**Hand-over after the customer visit: tracked home security camera robot**

The customer is a home-security brand that sells through electronics chains. The chains reopen prices every year, so the brand does the same with us. It wants a small camera robot on tracks, driven from a phone, so that owners can look round the house while they are away.

What they need:
- 50,000 a year, at 38 euros ex works in the first year and 3% less each year after.
- Live picture ahead and behind. The front view must rise from level to 45 degrees. It must see in the dark, raise an alarm when somebody moves, and carry talk both ways.
- Six hours of live picture per charge, day or night.
- It charges from their 5 V, 12 W USB-C supply and records on a microSD card. It uses 2.4 GHz Wi-Fi. A 4G model with a nano-SIM follows, and must look the same outside.
- It fits their carton insert, 140 long, 125 wide and 120 mm high, and weighs at most 550 g.
- At least 0.1 m/s on hard floors. It turns on the spot, climbs a 10 degree ramp and crosses 3 mm door strips.
- It survives a 100 N hand on top, and a child's finger forcing the moving camera to the end of its travel with 20 N. A track held fast must do no harm.
- Dry rooms, 5 to 35 °C. IEC 62368-1 for the robot and IEC 62133-2 for its battery.
- Their repair shop must be able to change the battery with a screwdriver.

They want a clean finish, glossy round the camera, with no screws in view from above.

For the designer: we have a tool room, presses, sheet-metal and machining shops, zinc casting, plastics and rubber moulding, painting and a board line. Our regular suppliers cover motors, optics, cells, springs, bearings, cable sets and fasteners.

The designer's answer:

**What the floor, the hand and the carton ask**

I size the drives for the full 550 g, or 5.4 N. The 10 degree ramp needs 5.4 × sin 10° = 0.9 N, shared by two tracks. Turning on the spot is harder, because the tracks skid sideways. With axles 70 mm and tracks 72.4 mm apart, the four end wheels, which carry the load on a flat floor, stand 50.4 mm from the robot's middle. At a friction of 1, each track needs 5.4 / 2 × 35 / 50.4 = 1.9 N. That is the drive's load case.

The hand puts 100 N on the head. The finger's 20 N acts at the moving camera's surface.

**Turn the robot, tilt the camera**

A panning head would need another motor and bearing, and a harness that twists much further. The tracks already turn the robot, so the head is fixed and a second, fixed camera looks backward. That saves an axis, which the price needs.

For the front view, a small camera could tilt behind a clear dome, but infrared lamps would reflect in it. Instead a ball of radius 43 mm tilts in an open slot. It carries lens, lamps, motion sensor, microphone and main board, so the light follows the lens.

**A ball too big for its deck**

The deck lies at 36.4 mm. A whole ball above it would put the tilt axis at 79.4 mm and the top of a 47 mm radius head at 126 mm, over the carton's 120. So the axis sits at 58 mm and the robot is 105 mm high. The ball becomes a band of a sphere, and at the bottom only a narrow skirt in front keeps the full radius. It dips through the deck into a well over the motors, and fills the slot's foot at every tilt.

**Two cells between the wheels**

One 18650 cell of 3,500 mAh holds 3.5 × 3.6 = 12.6 Wh. Over six hours that is 2.1 W, and by day the robot takes an estimated 2.4 W. Two in parallel give 25.2 Wh or 4.2 W. Two 2,600 mAh cells would give only 18.7 Wh, under five hours at night with the infrared lamps at full current, and a third cell has no room. The larger cells have the same size, but cost more and charge a third longer.

Cold cells give less, so the whole robot must stay at least a tenth below 4.2 W. I hold it to 3.7 W: at night the controller dims the infrared lamps, front and rear together, to 3.7 - 2.4 = 1.3 W from the pack.

The pack is 67 mm long and 37.2 mm wide. Laid lengthwise it would lengthen and widen the hull, while the space inside the track loops stayed empty. I lay it crosswise, with each end in a cup on a track frame. The cups reach 19.9 mm from the middle and the wheels have a radius of 14.6 mm, so axles 70 mm apart leave about 0.5 mm. Foam pads, squeezed from 2 to 1.4 mm, hold the pack endwise.

**Motors inside the drums**

Each motor is 24 mm long, and only 43.4 mm lies between the drive wheels, so two don't fit there end to end. Each N20 gearmotor therefore lies on the drive axle, in a drum moulded on the track frame, and its gearbox reaches into the hollow drive wheel. The wheel sits on the D-shaft inside and runs in a plain bearing in the fender outside, so the gearbox bush doesn't carry it alone.

The 150:1 motor is rated at 0.035 N m. At the track's pitch radius of 15.4 mm that is 2.3 N, at 92 rpm or 0.15 m/s. A gearing twice as fast would give about 1.1 N, too little to turn. One half as fast would fall below 0.1 m/s. Stalled, the motor gives 0.09 N m. A shunt reports the current, and a motor that stays over 0.35 A for 2 s is switched off.

**Tracks without a tensioner**

The tracks are silicone of 50 Shore A, with 22 inner lugs for the wheel's nine pockets. They are moulded short and stretched on by 1.4%. With about 55 mm² of band and a modulus near 2.2 MPa, that pulls 1.7 N, so no spring or adjuster is needed.

I press them as ovals, 105 × 36 mm. A round ring of the same length would be 80 mm across, and take far more room in the mould. The oval's price is up to 0.5 N of bending drag, an estimate still to be tested. The turning case then needs 2.4 N, just over the rated 2.3 N.

A 3 mm door strip could push the lower run into the battery cup, which is only about 2.7 mm above the lugs. A road wheel on the cup's end holds the middle of the run off it.

**Tilt, stops and the cables through the pivot**

The ball weighs an estimated 70 g. Even with its centre of mass 15 mm off the axis, it needs 0.07 × 9.81 × 15 = 10 mN m. The 24BYJ48 geared stepper gives 30 mN m and costs little. It rides in the ball, with its flatted shaft keyed into the right pillar of the bowl. There is no encoder: it homes against a stop and counts steps.

The finger's 20 N at 43 mm makes 0.86 N m. At each end of travel a rib on the ball meets the side of the left pillar, 10.6 mm below the axis, so the stop takes about 81 N. Over the rib's root of 37 mm² that is 2.2 MPa in shear.

The left pivot is a hollow trunnion, 10 mm outside and 7 mm inside, so the harnesses pass through with their plugs on. A fork in the bowl holds them, and a loop inside the ball takes the twist of 50 degrees.

**Boards, heat and supply**

The power board hangs under the deck behind the rear panel, with the USB-C socket, the switch and the charge lamp. It feeds the camera from the lead while the cells charge. Resettable fuses guard the supply, and the pack is bought with its protection board.

The front image sensor sits on the main board, so its video crosses no moving joint. The processor puts 0.7 W into a 28 K/W heat sink, which runs about 20 K above the air in the ball. Slots low and high in the ball's back let that air rise.

The card plate on the ball has a microSD slot and a second, blind one. Opening its floor lets the 4G version take its nano-SIM.

**Moulds for 50,000 a year**

The body is ABS, coloured white or black in the mould. The gloss round the camera comes from polished cavities, with no painting. The head splits at its widest circle, so dome and bowl each draw straight off their cores. Screw posts behind gloss faces are cored up to the wall, to avoid sink marks.

Wheels are acetal, which runs on steel and ABS without ball bearings. Lamp lenses are clear polycarbonate. Wheels, hub caps and drum caps serve both sides. Only the fenders and track frames are handed.

**Building it and opening it again**

Each track unit is built in the open: motor, wheels, then the track stretched on. The fender then drops over, and a hub cap is pressed on. Frame and deck clamp the fender's ears. The head hooks into both fenders and takes two screws from below. Apart from the motors' six, the 42 screws are 2 mm thread-forming ones, and none is in view from above.

To change the battery, the repairer takes off the bottom cover (three screws), the head (two) and one track unit (two), then draws the pack out sideways.

**Check against the brief**

- Size: met, 121.6 × 112 × 105 mm over the fenders' raised discs, in an insert of 140 × 125 × 120.
- Mass: 466 g estimated; to be weighed.
- Speed and turning: 0.15 m/s and 2.3 N a track by the motor's rating. Turning needs 1.6 + 0.5 = 2.1 N at the estimated 466 g, but 2.4 N at the full 550 g. Mass and drag are to be tested; if they bring the need over 2.3 N, the gearing must be slightly slower.
- Ramp: force is ample, 0.9 / 2 + 0.5 = 1.0 N of 2.3 N a track; grip to be tested.
- Door strips: the lowest point, the cover's finger tab, clears the floor by 4.0 mm; crossing to be tested.
- View: met by day, 0 to 50 degrees against 45. From about 38 degrees up, the dome's rim begins to shade the front lamps, so the dark view stays open: the slot's top must rise or the lamps sit lower.
- Six hours: met by estimate by day, with 25.2 / 2.4 = 10.5. At night 25.2 / 3.7 = 6.8, the infrared lamps dimmed, but a tenth less from cold cells leaves 6.1, too close on an estimate. The lamps' limit must be reset from the measured draw. The night picture at that current and a six-hour run in the dark at 5 °C are to be tested.
- Hand, 100 N: two rails pass it to the fenders at a mean of 50 / (3 × 18) = 0.9 MPa. Dome, fender arches and wheels are to be tested.
- Finger, 20 N: the stop ribs hold in shear, at 2.2 MPa against about 20 for ABS; their bending, the ball's wall and the bowl's pillar are to be tested. Between the stops a finger drives the stepper's gears backward, also to be tested.
- Blocked track: the cut-off is provided; to be tested.
- USB-C supply: met, the charger takes 0.8 of the 2.4 A and the camera the rest.
- microSD: met, an 11.6 × 1.8 mm slot for the 11 × 1 mm card.
- 4G model's outside: the blind slot is there, but modem, SIM socket and antenna aren't in the model yet; room for them must be found inside.
- Wi-Fi range, night picture, motion alarm and sound: to be tested.
- 5 to 35 °C and both standards: to be tested.
- Battery change: met with a screwdriver, though seven screws make it slow.
- Hidden screws: met, all sit underneath or inside.
- Finish: to be judged on the first mouldings.
- Price: not costed, neither the 38 euros nor the yearly 3% cut; both must be before release. The fixed head, brushed motors without encoders, small stepper, plain bearings, unpainted ABS and shared wheels and caps serve it.

design.py (build123d, millimetres) builds the pieces and their assembly, and ends with product, the parts list, where each made piece names the folder of its shop programs. Its other words: bodies: what moves as one, the first standing still; joins: how the copies of a body hold; joints: a tree, each at 0 in the pose drawn; holds_by: the pair that keeps a setting, or hand, or load; stops: copies that meet at the end of a range; couples: gears, screws, belts and cables; rolls: how it runs on the floor; cables: drawn only; order: each copy with the way it comes from, and how far; show: about six seconds of the product at work; along: threaded on before the wire is fixed; yearly: how many are made in a year; spec: the ratings, loads, sizes and flows of such a product; drives: what moves each axis; tools: tool points with their payload. Part 1 of 3:

FILE: design.py
"""Tracked home camera robot. The front is -y, its left side is +x."""

import math
from functools import cache

from build123d import *


DRAFT = 0.75
PILOT, CLEAR, BOSS, SINK = 1.6, 2.3, 4.2, 4.3  # for 2 mm thread-forming screws: pilot, clearance hole, boss, counterbore
CUP = 6.7  # outside of a counterbore

# Running gear
AXLE_Y, AXLE_Z = 35, 18
TRACK_X, TRACK_W, BAND_W = 36.2, 28.6, 24.4
WHEEL_R, EDGE_R, BAND_R, TREAD_R = 13.5, 15.2, 16.3, 18
POCKETS, LUGS, RIBS = 9, 22, 32
SEAT_R, SEAT_W, SEAT_RAMP = 14.6, 21.6, 0.6  # the wheels' raised middle, which runs in a channel that keeps the band 1.85 thin
TRACK_SHORT, TRACK_GRIP = 0.6, 0.15  # the track is moulded so much short of each axle, and so much inside the wheels' rims: fitted, it is stretched 1.4% and pulls 1.7 N
LUG_PITCH = 4 * AXLE_Y / (LUGS - POCKETS)  # as fitted
PITCH_R = POCKETS * LUG_PITCH / (2 * math.pi)  # lies in the middle of the band
TRACK_Y = AXLE_Y - TRACK_SHORT
TRACK_L = 2 * math.pi * PITCH_R + 4 * TRACK_Y
POCKET_PHASE, POCKET_R = 24, 11.6  # a pocket's angle below the front of the wheel, and its floor
LUG_W, LUG_H, GROOVE_W, GROOVE_R = 8, 1.3, 9, 12.9
WHEEL_X = (21.7, 51.2)
RIM, HUB_D, WEB_X, JOURNAL_X = 1.5, 6.2, 35.6, 54.2
STUB_D, STUB_X = 6, (38.4, 51.8)  # the road wheel's axle, from its shoulder to its end
PIN_D, PIN_X, PIN_L, KNURL_D, KNURL_L = 3, 14.5, 38, 3.2, 4.5
CAP_D, CAP_X, CAP_HUB_X, DISH_D = 15, (54.2, 55.7), 47.2, 8.5
CAP_RIB = 0.8  # crossed ribs in the hub cap's bore stop it on the pin's end, clear of the idler

# Track frames, with their drums and gearmotors
FRAME_X, FRAME_END = (19, 20.8), 40.6
DRUM_R, DRUM_X, DRUM_BORE = 12.5, 3.5, 11.2
DRUM_SCREW_R, DRUM_SCREW_X, DRUM_CAP_X = 8.8, 5.5, (3.8, 5.3)
DRUM_FLAT, DRUM_FLAT_ANGLE = 9.7, 49  # the cap's flats, from the axle and from level; the upper one lets the ball's skirt by
GEAR_X, MOTOR_W, MOTOR_H, MOTOR_L, MOTOR_HOLES = 32.5, 12, 10, 24, 9  # N20 gearmotor
NOSE = 1.3
LUG_X, LUG_YS, LUG_Z, EAR_D = 15.8, (0, 33), (AXLE_Z + DRUM_R, 33.5), 6.8  # the frame's bosses, which pass through the fender's ears to the deck
TIE_X, TIE_Y, TIE_Z = 15.2, 29, (7.7, 12.5)

# Fenders
FENDER_X = (19, 55.5)
LIP_Z, FENDER_END = 17, 35.5
CROWN_X, CROWN_R, CROWN_RISE, CROWN_WALL = 37, 23, 2.3, 1.6
FENDER_ROOM = (20.8, 53.2)
DISC_R, PLATE_Z, LIP_BLEND = 13.7, 4.8, 1
PANEL_TOP, PANEL_END, PANEL_DEPTH = 31.6, 29.4, 0.9
SCOOP = [(-15.5, 12), (12, 12), (12, 22.2), (-9, 22.2)]
HOOK_W, HOOK_Y, HOOK_Z, HOOK_TRAVEL = 6, (-10.8, -9.2, -7), (38.7, 40.3), 1.8  # toe, stem's front and back

# Hull
HULL_X, HULL_Y, HULL_Z, DECK_Z = 18.8, 42, 5.1, 36.4
DECK, HULL_WALL = 1.8, 1.6
PANEL_WALL, PANEL_DRAFT, LUG_SEAT = 1.45, 0.6, 1
FLARE_X, FLARE_Z, BROW_Z = 20.8, (33.7, 35.9), 30.2
WELL_Y, WELL_SILL = (-37.7, -15.5), 19.6
LEAD_X, LEAD_Z = 6.9, 17  # where the motors' leads pass the front wall
HARNESS_AT, HARNESS_HOLE = (1, 12.3), (16, 8.6)
USB_X, USB_Z = -7.5, 26.8
SWITCH_X, SWITCH_Z, SWITCH_HOLE, SWITCH_TRAVEL, BUTTON = 4.5, 25.7, (7, 4.6), 2, 4.3
PINHOLE = (11.2, 27.8)
COVER_Z, COVER_FRONT_Y = (4.7, 6.2), -19
HEAD_SCREW = (15.1, 23)
CELL_Y, CELL_R, PACK_L, PAD = 9.25, 9.35, 67, 1.4  # two sleeved 18650 cells
FOAM, FOAM_SIZE = 2, (33, 15, 7)
BAY_R, BAY_WALL, CELL_GAP = 9.7, 1.05, 0.65
POWER_Z, POWER_X, POWER_Y, POWER_SCREW = 28.4, 13, (-10, 40.5), (9.6, 19)
BOARD = 1.2

# Head, about its centre
HEAD_Z, HEAD_R, HEAD_WALL = 58, 47, 2.2
ROOM_R, RIM_R = HEAD_R - HEAD_WALL, 43.7
SEAT_Z = DECK_Z - HEAD_Z
FLOOR_Z = SEAT_Z + 1.8
SADDLE_GAP, SADDLE_WALL = 0.3, 1.7
SLOT_ENDS, SLOT_HALF = (11, 52), 22.5  # degrees above level of the end arcs' centres; half the opening angle
CHIN_R, CHIN_Z = 22, 8
BROW_R, BROW_AT = 11.7, -5.1  # the white arch over the rear lens
GRILLE_Z, GRILLE_PITCH, GRILLE_D = 14.3, 2.8, 1.3
REAR_LENS_Z, REAR_LAMP = -3.5, (14.6, -7.4)
DOME_SCREW, DOME_POST_Z = (30, 23), 15
BEARING_X, BEARING_SCREW, KEY_X, KEY_SCREW = 24.7, 9.3, -30.5, 5.5
BRACKET_Y, BRACKET_Z, BRACKET_SCREW = (37.2, 39), (-16.1, -14.6), (9, 23)
REAR_BOARD_Y, REAR_SCREW, REAR_LAMP_SCREW = 28.4, (12.3, 4), (8.2, -11.6)
SPEAKER_D = 28
FORK_AT, FORK_Z, BUNDLE = (36, 7.8), (-8.5, 2.5), 1.9  # the fork that holds the harnesses' bundles

# Camera ball, about the head's centre
BALL_R, BALL_WALL, BALL_X, TILT = 43, 1.7, 20, 50
BALL_ROOM = BALL_R - BALL_WALL
SKIRT_X, SKIRT_Y, SKIRT_GAP = 17.1, -20.4, 0.45  # the skirt still fills the slot's foot at full tilt
SKIRT_LEAD, SKIRT_LEAD_Z = 2, -28  # below this its edges run in, and lead it into the bowl's window and the deck's well
BALL_TOP_Y, BALL_FLOOR, HUMP_R, HUMP_Z, CASE_WALL = -2, -16.5, 19.5, 3, 1.6
LENS_D, LAMP_D, PIR_D, PIR_RISE, PORT_D = 14, 8.3, 10.6, 4.8, 3.3
PIR_R, PIR_SEAT = 4.5, (9.2, 1.2)  # the PIR dome, and the bore and length of the collar that centres it
PIR_RELIEF = (12, 0.45)  # radius and depth of the hollow under the slot's rim that the PIR dome enters at full tilt
LAMP_X, LAMP_Z, PORT, PORT_RIM = 11.5, 15.5, (12, 7), 0.4
LAMP_BARREL, REAR_BARREL, LAMP_RISE = 5, 5.8, 1.7  # the lamps' lenses: from the board to the rim, and on to the crown
LAMP_BOARD_Y, LAMP_SCREW = -31, (14.4, 0.5)
BOOT_L, DUCT_Y = 3, -33.6  # the microphone's boot, and the end of the duct that squeezes it by 13%
MAIN_Y, MAIN_X, MAIN_Z, MAIN_SCREWS = -24.4, 17, (-8.7, 27.8), [(13.3, -5.9), (12, 24.8)]
PROCESSOR_AT, PROCESSOR_SIZE, HEAT_SINK = (-8.6, 10.8), (10, 0.9), (14, 8)  # width and height
HEAT_SINK_DROP = 1.5  # the sink sits low on the processor, clear of the flat cable's stiffened end
VENT_W, VENT_PITCH, VENT_Z = 1.8, 4, ((-10, -4), (29, 36))
LENS_L, HOLDER_SCREW = 18, 10  # M12 lens: sensor board to front face
CASE_SCREWS = [(0, -30, -12.7), (16, -8, 32), (-16, -8, 32)]
TRUNNION_D, TRUNNION_BORE, TRUNNION_X = 10, 7, 28.5  # the bore passes a plug lengthwise
STOP_R, STOP_ANGLE, STOP_SWEEP, STOP_W = 17, 38.6, 25, 3.6  # the ribs that meet the left pillar, so far below level
STEPPER_X, STEPPER_Z, STEPPER_D, STEPPER_EARS = -23.5, 7.5, 24, 15.5  # 24BYJ48
CARD_ANGLE, CARD_X, CARD_FRONT, CARD_ROOM = 62, 12.3, -6.7, 40.1
CARD_SCOOPS, SCOOP_AXIS = [(1.2, -2.2), (-4.3, 2.2)], 42.9
CARD_SLOT = (0.4, -1.7, (11.6, 1.8))  # for a microSD card, 11 x 1
SIM_SLOT, SIM_FLOOR = (9.2, 1.4), (38.2, 39.4)  # for the 4G version's nano-SIM, 8.8 x 0.7; in this version a floor shuts it
CARD_END, CARD_SOCKET, CARD_OUT = 41.9, (13.85, 15.95, 1.68), 1.6  # push-push socket: a press of 0.8 on the card's end throws it out by 4
RESET = (8.9, 2.4)
CARD_BOARD, CARD_BOARD_Z, CARD_SHOULDER, CARD_EARS = 1.6, (23, 38.5), (10.8, 37.6), (4.8, 7.9, 41)
GUIDE_Z, GUIDE_W = 30, 4.2  # the foot of the card plate's guides
CARD_TAB = (14.3, 3)  # reach and height of the card board's tabs, which stand on the rear shell's ribs
RESET_TAB, RESET_PIN_Z = 0.9, 38.9

ADD, CUT, KEEP = Mode.ADD, Mode.SUBTRACT, Mode.INTERSECT
UP, DOWN, LEFT, RIGHT, BACK, FRONT = (0, 0, 1), (0, 0, -1), (1, 0, 0), (-1, 0, 0), (0, 1, 0), (0, -1, 0)
BOTH, SLOT_WAY = (1, -1), (0, -2, 1)
ON_BASE = (Align.CENTER, Align.CENTER, Align.MIN)


def lean(length, degrees=DRAFT):
    """How far a drafted face leans over its length."""
    return length * math.tan(math.radians(degrees))


def peg(at, way, d, length, draft=DRAFT, mode=ADD):
    """A round boss or hole, d across at its start, that widens by its draft on its way."""
    with Locations(Plane(at, z_dir=way)):
        if draft:
            Cone(d / 2, d / 2 + lean(length, draft), length, align=ON_BASE, mode=mode)
        else:
            Cylinder(d / 2, length, align=ON_BASE, mode=mode)


def pilot(at, way, depth):
    """A cored hole for a thread-forming screw, at its size half way down."""
    peg(at, way, PILOT + lean(depth), depth, -DRAFT, CUT)


def post_core(at, way, within):
    """A screw post's pilot, cored on up to the curved wall, so that no lump sinks the gloss face over it."""
    with BuildPart() as core:
        peg(at, way, PILOT + 0.06, 20, -0.5)
        add(globe(within, SLOT_WAY), mode=KEEP)
    return core.part


def block(xs, ys, zs, mode=ADD):
    """A box between two values of each coordinate."""
    with Locations((min(xs), min(ys), min(zs))):
        Box(*(abs(b - a) for a, b in (xs, ys, zs)), align=Align.MIN, mode=mode)


def prism(plane, corners, amount, taper=0, mode=ADD):
    """A polygon, extruded from its plane."""
    area = sum(a[0] * b[1] - a[1] * b[0] for a, b in zip(corners, [*corners[1:], corners[0]]))
    with BuildSketch(plane) as outline:
        Polygon(*(corners if area > 0 else corners[::-1]), align=None)
    extrude(outline.sketch, amount, taper=taper, mode=mode)


def pad(at, way, across, size, length, taper=DRAFT, radius=0, mode=ADD):
    """A rectangular rib or pocket that narrows by its taper on its way; size is measured across."""
    with BuildSketch(Plane(at, x_dir=across, z_dir=way)) as outline:
        RectangleRounded(*size, radius) if radius else Rectangle(*size)
    extrude(outline.sketch, length, taper=taper, mode=mode)


def turned(corners, mode=ADD):
    """A (x, radius) polygon, revolved about the x axis."""
    with BuildSketch() as section:
        Polygon(*corners, align=None)
    revolve(section.sketch, Axis.X, mode=mode)


def mirrored(half):
    """A symmetric outline from its corners on the plus side."""
    return [*half, *[(-u, v) for u, v in reversed(half)]]


def height(r, u):
    """The other coordinate of a point on a circle."""
    return math.sqrt(r * r - u * u)


@cache
def globe(r, pole=LEFT):
    """A sphere about the origin, with its poles on this line."""
    with BuildPart() as ball:
        with Locations(Plane((0, 0, 0), x_dir=BACK if pole == UP else Vector(pole).cross(Vector(UP).cross(Vector(pole))) * -1, z_dir=pole)):
            Sphere(r)
    return ball.part


# ---------------------------------------------------------------- track units


@cache
def hood(wall=0.0):
    """The fender above its lip: an arched section that runs straight between the wheels and turns down over each."""
    r, (x0, x1) = CROWN_R - wall, FENDER_X if not wall else (FENDER_ROOM[0] - 0.5, FENDER_ROOM[1] + 0.5)
    with BuildPart() as part:
        with BuildSketch(Plane.XZ.offset(-FENDER_END)) as section:
            with Locations((CROWN_X, LIP_Z + CROWN_RISE)):
                Circle(r)
            with Locations((x0, LIP_Z)):
                Rectangle(x1 - x0, 2 * r, align=Align.MIN, mode=KEEP)
            if not wall:
                inner, outer = section.vertices().filter_by(lambda v: v.Y > LIP_Z + 1).sort_by(Axis.X)
                fillet(inner, 1)
                fillet(outer, 2.5)
        extrude(section.sketch, 2 * FENDER_END)
        for way in BOTH:
            end = section.sketch.moved(Pos(0, (way - 1) * FENDER_END, 0))
            revolve(end, Axis((0, way * FENDER_END, LIP_Z), (-way, 0, 0)), 90)
    return part.part


@cache
def fender_room():
    """The space that the track runs in, open downward."""
    (x0, x1), top = FENDER_ROOM, 45
    with BuildPart() as room:
        add(hood(CROWN_WALL))
        block(FENDER_X, (-70, 70), (-20, LIP_Z))
        prism(Plane.XZ.offset(-80), [(x0 - lean(24), -20), (x1 + lean(24), -20), (x1 - lean(top - 4), top), (x0 + lean(top - 4), top)], 160, mode=KEEP)
    return room.part


def frame_outline(gap):
    """The track frame's plate as it lies in the fender's notch, seen from the side; its rear edge slants to lead it in."""
    top, front, rear = AXLE_Z + DRUM_R, -AXLE_Y - DRUM_R - gap, FRAME_END + gap
    with BuildSketch() as outline:
        with Locations((-AXLE_Y, AXLE_Z)):
            Circle(DRUM_R + gap)
        Polygon((front - lean(AXLE_Z), 0), (rear + lean(top, 1), 0), (rear, top), (-AXLE_Y, top), (-AXLE_Y, AXLE_Z), (front, AXLE_Z), align=None)
    return outline.sketch


@cache
def make_left_fender():
    x0, x1 = FENDER_X
    floor = x1 - PANEL_DEPTH
    with BuildPart() as inside:
        add(fender_room())
        # Backing for the scoop, and the plain bearing of the drive wheel, 2.3 long and flared downward
        pad((x1 - 1, -2, 45), DOWN, LEFT, (5, 32), 35, mode=CUT)
        pad((WHEEL_X[1] + 2, -AXLE_Y, 45), DOWN, LEFT, (3.8, 9.6), 30, mode=CUT)
        with BuildSketch(Plane.YZ.offset(JOURNAL_X + 0.15)):
            with Locations((-AXLE_Y, AXLE_Z)):
                Circle(HUB_D / 2 + 0.1)
                Polygon(*mirrored([(HUB_D / 2 + 1.2, -15), (HUB_D / 2 + 0.15, -3), (HUB_D / 2 + 0.1, 0)]), align=None)
        extrude(amount=-4)
    with BuildPart() as panel:
        prism(Plane.XZ.offset(-PANEL_END), [(floor, 0), (x1 + PANEL_DEPTH, 0), (x1 + PANEL_DEPTH, PANEL_TOP + 0.6), (floor, PANEL_TOP - 0.6)], 2 * PANEL_END)
        for way in BOTH:
            peg((floor, way * AXLE_Y, AXLE_Z), LEFT, 2 * DISC_R + 0.6, 2, -40, CUT)
    with BuildPart() as scoop:
        with BuildSketch(Plane.YZ.offset(floor + 0.05)) as outline:
            Polygon(*SCOOP, align=None)
            fillet(outline.vertices().group_by(Axis.Y)[-1].sort_by(Axis.X)[0], 5)
        extrude(amount=-1.3, taper=45)
        prism(Plane.XY, [(floor - 1.15, -16), (floor + 2, -16), (floor + 2, 11), (floor + 0.03, 11)], 30, mode=KEEP)
    with BuildPart() as fender:
        add(hood())
        with BuildSketch(Plane.YZ.offset(x0)):
            with Locations((AXLE_Y, AXLE_Z), (-AXLE_Y, AXLE_Z)):
                Circle(DISC_R)
            with Locations((0, PLATE_Z)):
                Rectangle(2 * AXLE_Y, AXLE_Z, align=(Align.CENTER, Align.MIN))
            # Blends between the discs and the lip
            blend_y = AXLE_Y + height(DISC_R + LIP_BLEND, AXLE_Z - LIP_Z + LIP_BLEND)
            with Locations((0, LIP_Z - LIP_BLEND)):
                Rectangle(2 * blend_y, LIP_BLEND, align=(Align.CENTER, Align.MIN))
                with GridLocations(2 * blend_y, 0, 2, 1):
                    Circle(LIP_BLEND, mode=CUT)
        extrude(amount=x1 - x0)
        add(inside.part, mode=CUT)
        # Side plate: sunk panel, scoop, front disc and the hub cap's seat
        add([panel.part, scoop.part], mode=CUT)
        peg((x1, -AXLE_Y, AXLE_Z), LEFT, CAP_D + 0.4, 0.5, -30)
        peg((CAP_X[0], AXLE_Y, AXLE_Z), LEFT, CAP_D + 0.5, 2, 3, CUT)
        peg((CAP_X[0], AXLE_Y, AXLE_Z), RIGHT, HUB_D + 0.3, 2, 0, CUT)
        # Inner wall: the notch that the track frame fills, and the ears for its bosses
        with BuildSketch(Plane.YZ.offset(x0)):
            add(frame_outline(0.1))
            Polygon((-52, 0), (0, 0), (0, LIP_Z), (-52, LIP_Z), align=None)
        extrude(amount=3, mode=CUT)
        for y in LUG_YS:
            z0, z1 = LUG_Z
            peg((LUG_X, y, z0), UP, EAR_D, z1 - z0, 0)
            prism(Plane.XY.offset(z0), [(LUG_X, y - EAR_D / 2), (x0 + 0.6, y - EAR_D / 2 - 0.1), (x0 + 0.6, y + EAR_D / 2 + 0.1), (LUG_X, y + EAR_D / 2)], z1 - z0)
            peg((LUG_X, y, z0), UP, BOSS + 0.15, z1 - z0, 0, CUT)
        # Slot for the head's hook
        block((CROWN_X - HOOK_W / 2 - 0.2, CROWN_X + HOOK_W / 2 + 0.2), (HOOK_Y[1] - 0.1, HOOK_Y[2] + HOOK_TRAVEL + 0.2), (HOOK_Z[0], 45), CUT)
    return fender.part


def make_right_fender():
    with BuildPart() as fender:
        add(make_left_fender().mirror(Plane.YZ))
    return fender.part


@cache
def drum():
    """The motor's housing, about the drive axle; its nose reaches into the drive wheel."""
    (face, back), mouth = FRAME_X, DRUM_R - lean(FRAME_X[0] - DRUM_X)
    low = Vector(BACK).rotate(Axis.X, -DRUM_FLAT_ANGLE)
    with BuildPart() as room:
        peg((DRUM_X, 0, 0), LEFT, 2 * DRUM_BORE, face - DRUM_X, -DRAFT)
        # A ledge for the cap's lower flat, ribs that the cap bears on, and the bosses of its screws
        pad(low * (DRUM_FLAT + 2.1) + Vector(DRUM_X, 0, 0), LEFT, low, (4, 14), face - DRUM_X, -DRAFT, mode=CUT)
        for angle in (135, 225):
            out = Vector(BACK).rotate(Axis.X, angle)
            pad(out * (DRUM_BORE - 0.7) + Vector(face, 0, 0), RIGHT, out, (2.6, 1.4), face - DRUM_CAP_X[1], mode=CUT)
    with BuildPart() as shell:
        turned([(face, 0), (face, DRUM_R), (DRUM_X + 0.8, mouth), (DRUM_X, mouth - 0.5), (DRUM_X, 0)])
        add(room.part, mode=CUT)
        # The window under the deck that the ball's skirt dips into and the leads leave by
        pad((DRUM_X, 8.7, 6.1), LEFT, BACK, (16, 16), SKIRT_X - 0.6 - DRUM_X, mode=CUT)
        for way in BOTH:
            at = Vector(DRUM_SCREW_X + 1.3, 0, way * DRUM_SCREW_R)
            peg(at, LEFT, BOSS - 0.2, face - at.X)
            pad(at + Vector(0, -0.6, way * 2), LEFT, BACK, (2.2, 1.8), face - at.X, -DRAFT)
            pilot(at, LEFT, 11)
        pad((back, 0, 0), LEFT, BACK, (MOTOR_W + 2 * NOSE + 0.35, MOTOR_H + 2 * NOSE + 0.35), GEAR_X + NOSE - back, radius=1.5)
    return shell.part


@cache
def make_left_frame():
    """Carries a side's motor, wheels and track, and cups one end of the battery. All but the drum is."""
    (x0, x1), floor, (shoulder, tip) = FRAME_X, PACK_L / 2 + PAD, STUB_X
    with BuildPart() as stub:
        turned([(floor, 0), (floor, 6.5), (floor + 1.2, 6.5), (shoulder, STUB_D / 2 + 1.3), (shoulder, STUB_D / 2), (tip - 0.4, STUB_D / 2 - lean(tip - shoulder, 0.5)), (tip, STUB_D / 2 - 0.5), (tip, 0)])
    with BuildPart() as frame:
        with BuildSketch(Plane.YZ.offset(x0)):
            with Locations((AXLE_Y, AXLE_Z)):
                Circle(DISC_R)
            with Locations((-AXLE_Y, PLATE_Z)):
                Rectangle(2 * AXLE_Y, 2 * DISC_R, align=Align.MIN)
            add(frame_outline(0), mode=KEEP)
            with Locations((-AXLE_Y, AXLE_Z)):
                Circle(DRUM_R)
            add(Pos(-AXLE_Y, AXLE_Z) * Face(Wire.make_circle(DISC_R)) & Pos(-AXLE_Y, LIP_Z - 0.1 - DISC_R) * Face.make_rect(3 * DISC_R, 2 * DISC_R))
        extrude(amount=x1 - x0)
        add(Pos(0, -AXLE_Y, AXLE_Z) * drum())
        # The motor's pocket with its lead-in, and the holes for the gearbox's bush and screws
        pad((x0, -AXLE_Y, AXLE_Z), LEFT, BACK, (MOTOR_W + 0.5, MOTOR_H + 0.5), GEAR_X - x0, mode=CUT)
        pad((x0, -AXLE_Y, AXLE_Z), LEFT, BACK, (MOTOR_W + 1.2, MOTOR_H + 1.2), 0.8, 30, mode=CUT)
        peg((GEAR_X, -AXLE_Y, AXLE_Z), LEFT, 4.2, NOSE, 0, CUT)
        for way in BOTH:
            peg((GEAR_X, way * MOTOR_HOLES / 2 - AXLE_Y, AXLE_Z), LEFT, 1.8, NOSE, 0, CUT)
        # The battery's cup with its lead-in, and on its end the road wheel's hollow axle
        for r, start, end, taper, mode in ((BAY_R + BAY_WALL, x0, floor + 1.2, DRAFT, ADD), (BAY_R, x0, floor, DRAFT, CUT), (BAY_R + 0.6, x0, x0 + 1.2, 30, CUT)):
            with BuildSketch(Plane.YZ.offset(start)):
                with Locations((0, AXLE_Z)):
                    SlotCenterToCenter(2 * CELL_Y, 2 * r)
            extrude(amount=end - start, taper=taper, mode=mode)
        add(Pos(0, 0, AXLE_Z) * stub.part)
        peg((floor, 0, AXLE_Z), LEFT, 8, 2.6, -42, CUT)
        peg((floor, 0, AXLE_Z), LEFT, STUB_D - 2.4, tip - 1.2 - floor, -DRAFT, CUT)
        # The idler pin's blind boss
        peg((PIN_X - 1.2, AXLE_Y, AXLE_Z), LEFT, HUB_D, x0 - PIN_X + 1.2)
        peg((PIN_X, AXLE_Y, AXLE_Z), LEFT, PIN_D, x1 - PIN_X, 0, CUT)
        peg((x1 - 0.4, AXLE_Y, AXLE_Z), LEFT, PIN_D, 0.4, 45, CUT)
        # Lugs for the deck, each with a boss that locates the fender, and a cored one for the bottom cover
        for x, y, seat, thick in [*((LUG_X, y, LUG_Z[0], -1.8) for y in LUG_YS), (TIE_X, TIE_Y, TIE_Z[0], TIE_Z[1] - TIE_Z[0])]:
            with BuildPart(mode=Mode.PRIVATE) as lug:
                peg((x, y, seat - 6), UP, BOSS, 12, 0)
                prism(Plane.XY.offset(seat - 6), [(x, y - BOSS / 2), (x0, y - BOSS / 2 - 0.5), (x0, y + BOSS / 2 + 0.5), (x, y + BOSS / 2)], 12)
                prism(Plane.XZ.offset(-y - 5), [(x0, seat), (x0, seat + thick * 1.04), (x - BOSS, seat + thick * 0.96), (x - BOSS, seat)], 10, mode=KEEP)
                peg((x, y, seat - 6), UP, PILOT, 12, 0, CUT)
            add(lug.part)
        pad((x1, TIE_Y, sum(TIE_Z) / 2), RIGHT, BACK, (2.4, 2.2), x1 - TIE_X - BOSS / 2, 1, mode=CUT)
        for y in LUG_YS:
            at, rise = Vector(LUG_X, y, LUG_Z[0]), LUG_Z[1] - LUG_Z[0] - 0.4
            peg(at, UP, BOSS, rise, 0)
            peg(at + Vector(0, 0, rise), UP, BOSS, 0.3, -45)
            peg(at, UP, PILOT, rise + 0.3, 0, CUT)
    return frame.part


def make_right_frame():
    with BuildPart() as frame:
        add(make_left_frame().mirror(Plane.YZ))
    return frame.part


def on_track(s):
    """The place s along the track's pitch line, from the front of the drive wheel over the top to the rear: on the wheels' line of centres, with z outward."""
    bend = math.pi * PITCH_R
    half, s = divmod((s + bend / 2) % TRACK_L, TRACK_L / 2)
    return Rot(180 * half, 0, 0) * Pos(0, -TRACK_Y + max(s - bend, 0), 0) * Rot(180 - math.degrees(min(s, bend) / PITCH_R), 0, 0)


def band_section():
    """The track's band, cut across over a wheel's axle."""
    edge, seat = WHEEL_R - TRACK_GRIP, SEAT_R - TRACK_GRIP
    with BuildSketch(Plane.XZ) as section:
        Polygon(*mirrored([(SEAT_W / 2 + 0.1, seat), (SEAT_W / 2 + SEAT_RAMP + 0.1, edge), (TRACK_W / 2, edge), (TRACK_W / 2, EDGE_R - 0.4), (BAND_W / 2 + 0.6, EDGE_R), (BAND_W / 2, BAND_R)]), align=None)
    return section.sketch


def tread():
    """The track's ribs and lugs, each at its place along the pitch line."""
    first = -math.radians(POCKET_PHASE) * PITCH_R
    with BuildPart() as rib:
        prism(Plane.XY.offset(BAND_R - 0.7), mirrored([(11.3, 1.6), (11.3, -2.8), (10.2, -2.8), (8.6, -1.4)]), TREAD_R - BAND_R + 0.7, 8)
        prism(Plane.XZ.offset(-5), mirrored([(12, BAND_R - 1), (12, BAND_R + 0.4), (7, TREAD_R)]), 10, mode=KEEP)
    with BuildPart() as lug:
        pad((0, 0, SEAT_R - TRACK_GRIP + 0.3), DOWN, LEFT, (LUG_W, 3.2), LUG_H + 0.3, 15)
    return [part.moved(on_track(first + k * TRACK_L / count)) for part, count in ((rib.part, RIBS), (lug.part, LUGS)) for k in range(count)]


@cache
def make_track():
    """As it is moulded: an oval of 50 Shore A that is a little short for its wheels, and thin enough to roll round them with 0.5 N of the 2.3 N that its motor gives."""
    with BuildPart() as half:
        start = band_section().moved(Pos(0, -TRACK_Y, 0))
        extrude(start, 2 * TRACK_Y, BACK)
        revolve(start, Axis((0, -TRACK_Y, 0), LEFT), 180)
    with BuildPart() as track:
        add([half.part, half.part.moved(Rot(180, 0, 0))])
        add(tread())
    return track.part


@cache
def make_drive_wheel():
    """About its axle, with x as in the robot. Pockets run from the outer end to just past the lugs."""
    (x0, x1), part, (s0, s1) = WHEEL_X, TRACK_X - GROOVE_W / 2, (TRACK_X - SEAT_W / 2, TRACK_X + SEAT_W / 2)
    bore, web, hub = WHEEL_R - RIM - 0.1, WEB_X + RIM, HUB_D / 2
    with BuildPart() as wheel:
        turned([(x0, WHEEL_R - 0.05), (s0 - SEAT_RAMP, WHEEL_R), (s0, SEAT_R - lean(part - s0)), (part, SEAT_R), (s1, SEAT_R - lean(s1 - part)), (s1 + SEAT_RAMP, WHEEL_R), (x1, WHEEL_R - 0.05),
                (x1, bore + lean(x1 - web)), (web, bore), (web, hub + lean(x1 - web)), (x1, hub), (JOURNAL_X - 0.3, hub - 0.03),
                (JOURNAL_X, hub - 0.3), (JOURNAL_X, 1.7), (GEAR_X + 12, 1.6), (GEAR_X + 12, 0), (WEB_X, 0), (WEB_X, bore), (x0, bore + lean(WEB_X - x0))])
        for k in range(POCKETS):
            out = Vector(FRONT).rotate(Axis.X, 360 * k / POCKETS)
            plane = Plane((part, 0, 0), x_dir=out.cross(Vector(LEFT)), z_dir=LEFT)
            backing = mirrored([(2.3, POCKET_R - 1.2), (2.9, bore + 0.5)])
            prism(plane.offset(web - part - 0.5), backing, x1 - web + 0.5, DRAFT)
            prism(plane.offset(WEB_X - part + 0.5), backing, -(WEB_X - part + 1.8), DRAFT)
            prism(plane.offset(x1 - part), mirrored([(1.3, POCKET_R), (2.2, SEAT_R + 0.6)]), part - x1, DRAFT, CUT)
        # D-bore for the gearmotor's shaft, 3 and 2.5 over the flat, with a lead-in all round; the flat drives, and shaft end and side plate shut the wheel in
        for grow, depth, taper in ((0, GEAR_X + 10.2 - WEB_X, 0), (0.4, 0.8, 30)):
            with BuildSketch(Plane.YZ.offset(WEB_X)):
                Circle(1.48 + grow)
                with Locations((0, 1.98 + grow)):
                    Rectangle(4, 2, mode=CUT)
            extrude(amount=depth, taper=taper, mode=CUT)
    return wheel.part


@cache
def make_idler():
    """About its axle. The groove guides the track's lugs."""
    (x0, x1), bore, hub, hole = WHEEL_X, WHEEL_R - RIM, HUB_D / 2, PIN_D / 2 + 0.15
    (g0, g1), (w0, w1), (s0, s1) = ((TRACK_X - width / 2, TRACK_X + width / 2) for width in (GROOVE_W, RIM, SEAT_W))
    low, h0, h1 = GROOVE_R - RIM, FRAME_X[1] + 0.25, CAP_HUB_X - 0.3
    with BuildPart() as idler:
        turned([(x0, WHEEL_R - 0.3), (x0 + 0.3, WHEEL_R), (s0 - SEAT_RAMP, WHEEL_R), (s0, SEAT_R), (g0 - 0.2, SEAT_R), (g0 + 0.1, GROOVE_R),
                (g1 - 0.1, GROOVE_R), (g1 + 0.2, SEAT_R), (s1, SEAT_R), (s1 + SEAT_RAMP, WHEEL_R), (x1 - 0.3, WHEEL_R), (x1, WHEEL_R - 0.3),
                (x1, bore + 0.15), (g1 + RIM + 0.2, bore), (g1 + 1, low + 0.1), (w1, low), (w1, hub + 0.1), (h1, hub - 0.1), (h1, hole + 0.3), (h1 - 0.3, hole),
                (h0 + 0.3, hole), (h0, hole + 0.3), (h0, hub - 0.1), (w0, hub + 0.1), (w0, low), (g0 - 1, low + 0.1), (g0 - RIM - 0.2, bore), (x0, bore + 0.15)])
    return idler.part


ROAD_RIM = (TRACK_X + GROOVE_W / 2 + 0.2, TRACK_X + SEAT_W / 2)


@cache
def make_road_wheel():
    """About its axle. It runs beside the lugs, and carries the track's middle over cables and sills, clear of the battery's cup."""
    (r0, r1), (h0, h1), r, hole = ROAD_RIM, (STUB_X[0] + 0.1, STUB_X[1]), SEAT_R - 0.1, STUB_D / 2 + 0.12
    with BuildPart() as wheel:
        turned([(r0, r), (r1 - 0.4, r - 0.06), (r1, r - 0.5), (r1, r - RIM), (r0 + RIM, r - RIM - 0.06), (r0 + RIM, hole + RIM), (h1, hole + RIM - 0.15), (h1, hole - 0.1),
                (h0 + 0.3, hole), (h0, hole + 0.3), (h0, hole + RIM - 0.05), (r0, hole + RIM)])
    return wheel.part


@cache
def make_hub_cap():
    (x0, x1), r, hole = CAP_X, CAP_D / 2, PIN_D / 2
    with BuildPart() as cap:
        turned([(x1 - 0.4, 0), (x1 - 0.3, DISH_D / 2 - 0.3), (x1, DISH_D / 2), (x1, r - 0.3), (x1 - 0.3, r - 0.02), (x0, r), (x0, HUB_D / 2 + 0.05), (CAP_HUB_X + 0.3, HUB_D / 2 - 0.02), (CAP_HUB_X, HUB_D / 2 - 0.3),
                (CAP_HUB_X, hole + 0.3), (CAP_HUB_X + 0.3, hole), (x0 - 0.2, hole), (x0 - 0.2, 0)])
        with BuildSketch(Plane.YZ.offset(PIN_X + PIN_L)):
            for angle in (0, 90):
                Rectangle(PIN_D + RIM, CAP_RIB, rotation=angle)
        extrude(amount=x0 - PIN_X - PIN_L, taper=-DRAFT)
    return cap.part


@cache
def make_drum_cap():
    (x0, x1), d = DRUM_CAP_X, 2 * DRUM_BORE - 0.3
    with BuildPart() as cap:
        peg((x0, 0, 0), LEFT, d, x1 - x0, 0)
        for way in BOTH:
            peg((x1, 0, way * DRUM_SCREW_R), LEFT, CUP, DRUM_SCREW_X + 1.2 - x1, -3)
        peg((x0, 0, 0), LEFT, d, 4, -1, KEEP)
        for way in BOTH:  # two flats, so that one cap serves both sides
            out = Vector(BACK).rotate(Axis.X, way * DRUM_FLAT_ANGLE)
            pad(out * (DRUM_FLAT + 2) + Vector(x0, 0, 0), LEFT, out, (4, 16), 4, -1, mode=CUT)
        with BuildSketch(Plane.YZ.offset(x0)):
            with Locations((0, DRUM_SCREW_R + 2), (0, -DRUM_SCREW_R - 2)):
                SlotCenterToCenter(4, SINK, rotation=90)
        extrude(amount=DRUM_SCREW_X - x0, mode=CUT)
        for way in BOTH:
            peg((x0, 0, way * DRUM_SCREW_R), LEFT, CLEAR, 4, 0, CUT)
    return cap.part


# ---------------------------------------------------------------- hull


def hull_side(z):
    """Half the hull's width under its flare."""
    return HULL_X - lean(FLARE_Z[0] - z)


def panel_inside(z):
    """The y of the rear panel's inner face."""
    return HULL_Y - PANEL_WALL + lean(DECK_Z - DECK - z, PANEL_DRAFT)


def about_head(r):
    """A sphere about the head's centre."""
    return Pos(0, 0, HEAD_Z) * globe(r)


@cache
def skirt_well():
    """The pit in the deck that the ball's skirt dips into: over the drums, and down to the front boss. A curved web shuts the gap between the drums."""
    behind = DRUM_R + 1.7 - AXLE_Y
    with BuildPart() as web:
        pad((0, -AXLE_Y, DECK_Z), DOWN, LEFT, (2 * DRUM_X - 0.8, 2 * (AXLE_Y + behind)), DECK_Z - HULL_Z, -DRAFT)
        add(about_head(BALL_R + SKIRT_GAP), mode=CUT)
    with BuildPart() as well:
        pad((0, sum(WELL_Y) / 2, DECK_Z + 1), DOWN, LEFT, (2 * (HULL_X - HULL_WALL) + 0.4, WELL_Y[1] - WELL_Y[0]), DECK_Z + 1 - TIE_Z[0], 0.5, 2)
        prism(Plane.YZ.offset(-20), [(-45, 0), (behind + lean(WELL_SILL), 0), (behind, WELL_SILL), (-AXLE_Y - 0.1, WELL_SILL), (-AXLE_Y - 0.3, BROW_Z + 1.8), (-45, BROW_Z + 1.8)], 40, mode=CUT)
        add(web.part, mode=CUT)
    return well.part


@cache
def make_hull():
    under, wall_y = DECK_Z - DECK, DRUM_R + 0.3 - AXLE_Y
    inner = HULL_X - HULL_WALL
    with BuildPart() as web:
        block((0.3 - DRUM_X, DRUM_X - 0.3), (-AXLE_Y - 1, wall_y + 1), (AXLE_Z, BROW_Z + 1.5))
        add(about_head(BALL_R + SKIRT_GAP + 1.3), mode=KEEP)
    with BuildPart() as hull:
        section = mirrored([(hull_side(HULL_Z), HULL_Z), (HULL_X, FLARE_Z[0]), (FLARE_X, FLARE_Z[1]), (FLARE_X - 0.3, DECK_Z)])
        prism(Plane.XZ.offset(-HULL_Y), section, 2 * HULL_Y)
        # Side view: brow over the drums, front wall, open flanks with a haunch over the cells, rear panel
        with BuildSketch(Plane.YZ):
            Polygon((-HULL_Y, DECK_Z), (-HULL_Y + 0.1, BROW_Z), (-AXLE_Y, BROW_Z), (wall_y, AXLE_Z), (wall_y + lean(AXLE_Z - TIE_Z[0]), TIE_Z[0]), (wall_y + 1.7, TIE_Z[0]),
                    (wall_y + 1.9, 23.2), (wall_y + 4.5, 26.6), (wall_y + 9, 29.6), (-BOSS, BROW_Z + 0.8), (HULL_Y - 3.2, BROW_Z + 0.8), (HULL_Y - 2.9, HULL_Z), (HULL_Y, HULL_Z), (HULL_Y, DECK_Z), align=None)
            with Locations((-AXLE_Y, AXLE_Z)):
                Circle(DRUM_R + 0.3, mode=CUT)
        extrude(amount=25, both=True, mode=KEEP)
        # Hollow under the deck and behind the brow
        front = wall_y + 1.85
        pad((0, (front + panel_inside(0)) / 2, 0), UP, LEFT, (2 * inner + 0.3, panel_inside(0) - front), under, PANEL_DRAFT, mode=CUT)
        pad((0, -HULL_Y + 2.15, BROW_Z - 1), UP, LEFT, (2 * inner, 1.4), under - BROW_Z + 1, mode=CUT)
        add(web.part)
        add(skirt_well(), mode=CUT)
        pad((*HARNESS_AT, under), UP, LEFT, HARNESS_HOLE, DECK, 0, 1.5, CUT)
        for way in BOTH:
            # Ribs behind the front wall; notches for the motor leads; pads that clamp the fenders' ears, with their counterbores
            pad((way * 3.9, wall_y + 1.75, TIE_Z[0]), UP, LEFT, (1.7, 2.9), 11)
            pad((way * LEAD_X, wall_y + 0.7, TIE_Z[0]), UP, LEFT, (3.4, 4), LEAD_Z + 0.8 - TIE_Z[0], mode=CUT)
            for y in LUG_YS:
                pad((way * (LUG_X - 0.7), y, under + 0.1), DOWN, LEFT, (6.2, BOSS + 4.6), under + 0.1 - LUG_Z[1], radius=1)
                pad((way * 18, y, BROW_Z), UP, LEFT, (4, EAR_D + 0.9), LUG_Z[1] - BROW_Z, 3, mode=CUT)
                peg((way * LUG_X, y, LUG_Z[1] + LUG_SEAT), UP, SINK, 2.2, 1, CUT)
                peg((way * LUG_X, y, LUG_Z[1]), UP, CLEAR, 2, 0, CUT)
            # Bosses of the power board, and holes for the head's screws
            at = (way * POWER_SCREW[0], POWER_SCREW[1], POWER_Z + BOARD)
            peg(at, UP, BOSS, under - at[2])
            pilot(at, UP, 5.6)
            peg((way * HEAD_SCREW[0], HEAD_SCREW[1], under), UP, CLEAR, DECK, 0, CUT)
            peg((way * HEAD_SCREW[0], HEAD_SCREW[1], under), DOWN, SINK, 4, mode=CUT)
        # Boss of the bottom cover, hollowed where the front cell passes it
        peg((0, COVER_FRONT_Y, TIE_Z[1]), DOWN, BOSS, TIE_Z[1] - TIE_Z[0])
        peg((-BOSS / 2, -CELL_Y, AXLE_Z), LEFT, 2 * (CELL_R + CELL_GAP), BOSS, 0, CUT)
        peg((0, COVER_FRONT_Y, TIE_Z[1]), DOWN, PILOT, TIE_Z[1] - TIE_Z[0], 0, CUT)
        # Rear panel: USB-C socket (shell 8.94 x 3.26), slide switch and the charge lamp's pinhole
        with BuildSketch(Plane.XZ.offset(-HULL_Y)):
            with Locations((USB_X, USB_Z)):
                SlotOverall(9.3, 3.5)
            with Locations((SWITCH_X, SWITCH_Z)):
                Rectangle(*SWITCH_HOLE)
            with Locations(PINHOLE):
                Circle(1)
        extrude(amount=2, mode=CUT)
    return hull.part


COVER_SCREWS = [(0, COVER_FRONT_Y), (TIE_X, TIE_Y), (-TIE_X, TIE_Y)]


@cache
def make_bottom_cover():
    (z0, z1), top = COVER_Z, TIE_Z[0]
    front, rear, side = DRUM_R + 0.3 - AXLE_Y - 0.2, panel_inside(z0) - 0.2, HULL_X - 0.1
    with BuildPart() as cover:
        prism(Plane.XY.offset(z0), mirrored([(side, front), (side, HULL_Y - 3.3), (side - 1.6, HULL_Y - 3.3), (side - 1.6, rear)]), z1 - z0)
        block((-side, side), (front, front + 1.2), (z1, top))
        block((1.6 - side, side - 1.6), (rear - 1.2, rear), (z1, top))
        block((-2.3, 2.3), (HULL_Y - 4, HULL_Y), (z0 - 0.7, HULL_Z - 0.1))
        for x, y in COVER_SCREWS:
            peg((x, y, z1), UP, CUP - 0.1, top - z1, -2)
            peg((x, y, top - 1.2), DOWN, SINK, 2, 1, CUT)
            peg((x, y, z0), UP, CLEAR, 4, 0, CUT)
    return cover.part


def make_foam_pad():
    """Cut from sheet, and squeezed at each end of the pack."""
    with BuildPart() as foam:
        with BuildSketch():
            RectangleRounded(*FOAM_SIZE)
        extrude(amount=FOAM)
    return foam.part


SLIDER_X = SWITCH_X - SWITCH_TRAVEL / 2  # off; on is toward the charge lamp
KNOB = (2, 4)  # the switch's square knob and its length


@cache
def make_slider():
    """About the middle of its button, on the rear panel's inner face; z points backward."""
    with BuildPart() as slider:
        block((-4.9, 4.9), (-3.3, 2.5), (-1.05, -0.05))
        pad((0, 0, -0.05), UP, LEFT, (BUTTON, BUTTON), 1.6, 0)
        pad((0, 0, 1.55), UP, LEFT, (BUTTON, BUTTON), 2.1, 3)
        pad((0, 0, -1.05), UP, LEFT, (KNOB[0] + 0.15, KNOB[0] + 0.15), 3.8, 0, mode=CUT)  # takes the switch's knob
    return slider.part


# ---------------------------------------------------------------- head


def slot_body(near, far):
    """The round-ended slot, as a cone swept about the tilt axis; near and far are (half width, distance from the centre)."""
    (a, b), (low, high) = (near, far), SLOT_ENDS
    with BuildPart() as slot:
        for angle, way in ((low, 1), (high, -1)):
            out = Vector(FRONT).rotate(Axis.X, -angle)
            with BuildSketch(Plane((0, 0, 0), x_dir=LEFT, z_dir=Vector(LEFT).cross(out))) as half:
                Polygon((0, a[1]), a, b, (0, b[1]), align=None)
            revolve(half.sketch, Axis((0, 0, 0), out * -way), 180)
        with BuildSketch(Plane((0, 0, 0), x_dir=LEFT, z_dir=Vector(LEFT).cross(out))) as whole:
            Polygon(*mirrored([a, b]), align=None)
        revolve(whole.sketch, Axis.X, high - low)
    return slot.part

@cache
def dome_room():
    """The dome's inside, with the thickened rim round the slot; under the seam it runs straight down behind the chin."""
    (r, depth), pir = PIR_RELIEF, Vector(0, LAMP_BOARD_Y - PIR_RISE, LAMP_Z).rotate(Axis.X, -TILT).normalized()
    with BuildPart() as rim:
        add(slot_body((21.1, 37), (41, 46.3)))
        add(globe(RIM_R, SLOT_WAY), mode=CUT)
        add(Pos(pir * (RIM_R + depth - r)) * globe(r), mode=CUT)
    with BuildPart() as room:
        add(globe(ROOM_R, SLOT_WAY))
        add(rim.part, mode=CUT)
        block((-50, 50), (-50, 50), (-50, 0), CUT)
        peg((0, 0, 0), DOWN, 2 * RIM_R, 30, 0.6)
    return room.part


DOME_SCREWS = [(u * DOME_SCREW[0], v * DOME_SCREW[1]) for u in BOTH for v in BOTH]


@cache
def make_dome():
    with BuildPart() as room:
        add(dome_room())
        # Screw posts, each tied to the wall by a rib of half its thickness, and the ribs that place the speaker
        for x, y in DOME_SCREWS:
            peg((x, y, DOME_POST_Z), UP, BOSS - 0.1, 15, 0.5, CUT)
            pad(Vector(x, y, DOME_POST_Z + 1) + Vector(x, y).normalized() * 3.5, UP, (x, y, 0), (4, HEAD_WALL / 2), 8, -0.5, mode=CUT)
        for way in BOTH:
            pad((-42, way * (SPEAKER_D / 2 + 0.8), 25), DOWN, LEFT, (8, 1.3), 19, 0.5, mode=CUT)
    with BuildPart() as rebate:  # takes the bowl's lip
        peg((0, 0, 0), UP, 2 * ROOM_R + 2.2, 1.6, -2)
        block((-50, 50), (-50, -35), (-1, 3), CUT)
    with BuildPart() as dome:
        block((-50, 50), (-50, 50), (0, 50))
        peg((0, 0, CHIN_Z), FRONT, 2 * CHIN_R, 50, 0)
        add(globe(HEAD_R, SLOT_WAY), mode=KEEP)
        add(room.part, mode=CUT)
        add(slot_body(*((lean(w, SLOT_HALF), w) for w in (35, 50))), mode=CUT)
        add(rebate.part, mode=CUT)
        peg((0, 30, BROW_AT), BACK, 2 * BROW_R + 0.2, 20, 0, CUT)
        add([post_core((x, y, DOME_POST_Z), UP, HEAD_R - 0.75 * HEAD_WALL) for x, y in DOME_SCREWS], mode=CUT)
        # Speaker grille
        with BuildSketch(Plane.YZ.offset(-HEAD_R)):
            with Locations((0, GRILLE_Z)):
                for ring in range(4):
                    with PolarLocations(ring * GRILLE_PITCH, max(6 * ring, 1), 90):
                        Circle(GRILLE_D / 2)
        extrude(amount=12, mode=CUT)
    return dome.part


@cache
def bowl_body(wall, floor, saddle):
    """The head's sphere, with its flat seat and the two saddles that lie on the fenders."""
    with BuildPart() as body:
        add(globe(HEAD_R - wall, UP))
        block((-50, 50), (-50, 50), (-50, floor), CUT)
        for way in BOTH:
            peg((way * CROWN_X, -50, LIP_Z + CROWN_RISE - HEAD_Z), BACK, 2 * (CROWN_R + SADDLE_GAP + saddle), 100, 0, CUT)
    return body.part


@cache
def bowl_room():
    with BuildPart() as room:
        add(bowl_body(HEAD_WALL, FLOOR_Z, SADDLE_WALL))
        block((-50, 50), (-50, 50), (0, 50), CUT)
        peg((0, 0, 0), UP, 2 * ROOM_R, 30, 1)
    return room.part


PILLAR_POSTS = [*((BEARING_X, way * BEARING_SCREW, 0) for way in BOTH), *((KEY_X, way * KEY_SCREW, 2.55) for way in BOTH)]


def bowl_wells(mode):
    """What is cored from under the saddles: the wells of the dome's screws, and the feet of the pillars' posts."""
    for x, y in DOME_SCREWS:
        peg((x, y, DOME_POST_Z - 1.6), DOWN, SINK, DOME_POST_Z - SEAT_Z, mode=mode)
        peg((x, y, DOME_POST_Z), DOWN, CLEAR, 2, 0, mode)
    for x, y, z in PILLAR_POSTS:
        peg((x, y, z - 9), DOWN, 2, 16, mode=mode)


@cache
def make_bowl():
    toe, stem, heel = HOOK_Y
    with BuildPart() as fittings:
        for x, y in DOME_SCREWS:
            peg((x, y, DOME_POST_Z), DOWN, CUP, DOME_POST_Z - SEAT_Z)
        # Pillars with their buttresses: a half bearing for the trunnion and the harnesses' fork on the left, a key slot for the stepper's shaft on the right
        for at in PILLAR_POSTS:
            peg(at, DOWN, BOSS, 24)
        pad((BEARING_X - 0.8, 0, 0), DOWN, LEFT, (2.5, 2 * BEARING_SCREW), 24, -DRAFT)
        pad((KEY_X + 0.8, 0, PILLAR_POSTS[2][2]), DOWN, LEFT, (2.5, 2 * KEY_SCREW), 24, -DRAFT)
        for x, top in ((BEARING_X + 3.5, -6.5), (KEY_X - 3, -3.5)):
            pad((x, 0, top), DOWN, LEFT, (8, 1.3), 16, -DRAFT)
        pad((*FORK_AT, FORK_Z[1]), DOWN, LEFT, (2 * BUNDLE + 4, 1.4), 21, -DRAFT)
        pad((*FORK_AT, FORK_Z[0]), UP, LEFT, (2 * BUNDLE + 0.2, 4), 12, -DRAFT, mode=CUT)
        peg((20, 0, 0), LEFT, TRUNNION_D + 0.2, 10, 0, CUT)
        with BuildSketch(Plane.YZ.offset(KEY_X - 5)):
            Circle(2.55)
            Rectangle(6, 6, align=(Align.CENTER, Align.MIN))
            Rectangle(3.04, 12, mode=KEEP)
            with Locations((0, 2)):
                Trapezoid(3.04, 0.6, 120, align=(Align.CENTER, Align.MIN))
        extrude(amount=10, mode=CUT)
        for way in BOTH:
            peg((way * HEAD_SCREW[0], HEAD_SCREW[1], -13.8), DOWN, BOSS, 8)
            peg((way * BRACKET_SCREW[0], BRACKET_SCREW[1], BRACKET_Z[0]), DOWN, BOSS, 6)
        add(globe(HEAD_R - 1, UP), mode=KEEP)
        add(bowl_body(0.8, SEAT_Z + 0.8, 0.8), mode=KEEP)
    with BuildPart() as lip:
        peg((0, 0, 0), UP, 2 * ROOM_R + 2, 1.4, -2)
        block((-50, 50), (-50, -34.8), (-1, 3), CUT)
    with BuildPart() as window:  # for the ball's skirt
        peg((0, 0, SEAT_Z - 1), UP, 78, 5, 0)
        block((-SKIRT_X - 0.3, SKIRT_X + 0.3), (-45, SKIRT_Y + 0.6), (-30, 0), KEEP)
    with BuildPart() as bowl:
        block((-50, 50), (-50, 50), (-30, 0))
        peg((0, 0, BROW_AT), BACK, 2 * BROW_R, 50, 0)
        add(bowl_body(0, SEAT_Z, 0), mode=KEEP)
        add(lip.part)
        add(bowl_room(), mode=CUT)
        peg((0, -30, CHIN_Z), FRONT, 2 * CHIN_R + 0.2, 20, 0, CUT)
        add(fittings.part)
        add(window.part, mode=CUT)
        pad((*HARNESS_AT, SEAT_Z), UP, LEFT, HARNESS_HOLE, FLOOR_Z - SEAT_Z, 0, 1.5, CUT)
        # Rear lens and lamps
        peg((0, 35, REAR_LENS_Z), BACK, LENS_D + 0.4, 15, 0, CUT)
        for way in BOTH:
            peg((way * REAR_LAMP[0], 35, REAR_LAMP[1]), BACK, LAMP_D + 0.1, 15, DRAFT, CUT)
            # Rail that rests on the fender's crown, so that a load on the head goes straight down to the track
            pad((way * CROWN_X, 6, LIP_Z + CROWN_RISE + CROWN_R - HEAD_Z), UP, LEFT, (3, 18), 2 * SADDLE_GAP, -10)
            # Hook that slides under the fender's crown, with the window that frees its toe from the mould
            xs = [way * (CROWN_X + u * HOOK_W / 2) for u in BOTH]
            block(xs, (toe - 0.1, stem), (HOOK_Z[1] - HEAD_Z, -10), CUT)
            prism(Plane.YZ.offset(min(xs)), [(toe, HOOK_Z[0] - HEAD_Z), (heel - 0.1, HOOK_Z[0] - HEAD_Z), (heel, -14.8), (stem, -14.8), (stem, HOOK_Z[1] - HEAD_Z), (toe + 0.6, HOOK_Z[1] - HEAD_Z), (toe, HOOK_Z[1] - HEAD_Z - 0.5)], HOOK_W)
            pilot((way * HEAD_SCREW[0], HEAD_SCREW[1], SEAT_Z), UP, 6.8)
            pilot((way * BRACKET_SCREW[0], BRACKET_SCREW[1], BRACKET_Z[0]), DOWN, BRACKET_Z[0] - SEAT_Z)
        bowl_wells(CUT)
        for at in PILLAR_POSTS:
            pilot(at, DOWN, 7.5)
    return bowl.part


@cache
def make_bearing_cap():
    """About the tilt axis."""
    r = TRUNNION_D / 2 + 0.1
    with BuildPart() as cap:
        peg((-BOSS / 2, 0, 0), LEFT, 2 * r + 3.6, BOSS, 0)
        block((-3, 3), (-BEARING_SCREW - 2.6, BEARING_SCREW + 2.6), (0, 1.8))
        pad((0, 0, 0), UP, LEFT, (BOSS, 2 * BEARING_SCREW + 5), 8, 1, 1.5, KEEP)
        peg((-3, 0, 0), LEFT, 2 * r, 6, 0, CUT)
        for way in BOTH:
            peg((0, way * BEARING_SCREW, 0), UP, 2.1, 2, 0, CUT)
    return cap.part


@cache
def make_key_cap():
    """Shuts the key slot over the stepper's shaft."""
    with BuildPart() as cap:
        pad((0, 0, 0), UP, LEFT, (BOSS + 0.2, 2 * KEY_SCREW + 5), 1.8, 1, 1.5)
        for way in BOTH:
            peg((0, way * KEY_SCREW, 0), UP, 2.1, 2, 0, CUT)
    return cap.part


REAR_LAMP_Y = BRACKET_Y[0] - 1


@cache
def make_rear_bracket():
    """Carries the rear camera and its lamps, about the head's centre."""
    (y0, y1), (z0, z1), reach = BRACKET_Y, BRACKET_Z, BRACKET_SCREW[1] - 2.6
    with BuildPart() as bracket:
        prism(Plane.XZ.offset(-y1), mirrored([(12.2, z0 - 0.15), (20.2, -11.5), (20.2, -3), (14.6, 6.6)]), y1 - y0)
        for way in BOTH:
            peg((way * REAR_LAMP[0], y1, REAR_LAMP[1]), BACK, LAMP_D + 2.6, 6, -DRAFT)
            boss = Vector(way * REAR_LAMP_SCREW[0], y1, REAR_LAMP_SCREW[1])
            toward = (Vector(way * REAR_LAMP[0], y1, REAR_LAMP[1]) - boss).normalized()
            pad(boss + toward, BACK, toward, (BOSS + 2.2, BOSS + 0.2), 6, radius=2)
            peg((way * REAR_LAMP_SCREW[0], REAR_LAMP_Y, REAR_LAMP_SCREW[1]), BACK, BOSS, y0 - REAR_LAMP_Y, 0)
            peg((way * REAR_SCREW[0], REAR_BOARD_Y, REAR_SCREW[1]), BACK, BOSS, y0 - REAR_BOARD_Y)
        add(globe(ROOM_R - 0.2), mode=KEEP)
        pad((0, BRACKET_SCREW[1], (z0 + z1) / 2), BACK, LEFT, (24, z1 - z0), y0 - BRACKET_SCREW[1], -DRAFT)
        pad((0, BRACKET_SCREW[1], (z0 + z1) / 2), FRONT, LEFT, (24, z1 - z0), BRACKET_SCREW[1] - reach)
        peg((0, REAR_LAMP_Y, REAR_LENS_Z), BACK, LENS_D + 0.4, 9, 0, CUT)
        for way in BOTH:
            lamp = Vector(way * REAR_LAMP[0], 0, REAR_LAMP[1])
            peg(lamp + Vector(0, y0, 0), BACK, LAMP_D + 0.1, 9, DRAFT, CUT)
            pilot((way * REAR_LAMP_SCREW[0], REAR_LAMP_Y, REAR_LAMP_SCREW[1]), BACK, 7)
            pilot((way * REAR_SCREW[0], REAR_BOARD_Y, REAR_SCREW[1]), BACK, 8.5)
            pad((way * BRACKET_SCREW[0], reach - 0.1, (z0 + z1) / 2), BACK, LEFT, (CLEAR, 4), BRACKET_SCREW[1] + 1.2 - reach, 1, mode=CUT)
    return bracket.part


def lamp_lens(barrel):
    """A clear, domed lens over a pair of LEDs; its flange lies on the board, and its barrel pipes the side light forward."""
    r, rim, roof = LAMP_D / 2 - 0.05, LAMP_D / 2 - 0.6, barrel + LAMP_RISE - 3.3
    with BuildPart() as lens:
        with BuildSketch(Plane.XZ):
            with BuildLine():
                Polyline((0, barrel + LAMP_RISE), (0, roof), (2.8, roof), (2.9, 0), (5, 0), (5, 1), (r, 1), (r - lean(barrel, 1), barrel), (rim, barrel))
                RadiusArc((rim, barrel), (0, barrel + LAMP_RISE), -(rim**2 + LAMP_RISE**2) / (2 * LAMP_RISE))
            make_face()
        revolve(axis=Axis.Z)
    return lens.part


def make_lamp_window():
    return lamp_lens(LAMP_BARREL)


def make_rear_window():
    return lamp_lens(REAR_BARREL)


# ---------------------------------------------------------------- camera ball


def ball_body(wall):
    return globe(BALL_R - wall, UP)


@cache
def ball_band():
    """The front shell's outline as seen from the front: as wide as the rear shell, and narrower at the skirt."""
    with BuildPart() as band:
        outline = mirrored([(SKIRT_X - SKIRT_LEAD, -40), (SKIRT_X, SKIRT_LEAD_Z), (SKIRT_X, BALL_FLOOR - 2.9), (BALL_X + 0.3, BALL_FLOOR - 0.7), (BALL_X + 0.3, 46)])
        prism(Plane.XZ.offset(-BALL_TOP_Y), outline, 44, DRAFT)
        block((-30, 30), (SKIRT_Y, 5), (-50, 0), CUT)
    return band.part


CARD_PLACE = Rot(90 - CARD_ANGLE, 0, 0)


def card_outline(gap):
    """The card plate's outline, seen along its own z, as a prism."""
    x, y = CARD_X + gap, CARD_FRONT - gap
    with BuildPart() as part:
        with BuildSketch(Plane.XY.offset(28)) as outline:
            Polygon(*mirrored([(x, y), (x + lean(32, 0.7), y + 32)]), align=None)
            fillet(outline.vertices().group_by(Axis.Y)[0], 2 + gap)
        extrude(amount=18)
    return part.part


def ball_ports(mode):
    """Openings for the lens, the two lamps, the PIR dome, the microphone and the light sensor."""
    tubes = LAMP_BOARD_Y - 1
    peg((0, -36, 0), FRONT, LENS_D + 0.4, 8, 0, mode)
    peg((0, tubes, LAMP_Z), FRONT, *PIR_SEAT, 1, mode)
    peg((0, tubes - PIR_SEAT[1], LAMP_Z), FRONT, PIR_D - 0.3, 11, 1, mode)
    for way in BOTH:
        peg((way * LAMP_X, tubes, LAMP_Z), FRONT, LAMP_D + 0.1, 12, 1, mode)
        peg((way * PORT[0], DUCT_Y, PORT[1]), FRONT, PORT_D - 0.1, 10, 0.5, mode)


FRONT_POSTS = [*((way * x, MAIN_Y, z) for x, z in MAIN_SCREWS for way in BOTH), *((way * LAMP_SCREW[0], LAMP_BOARD_Y, LAMP_SCREW[1]) for way in BOTH), *CASE_SCREWS]
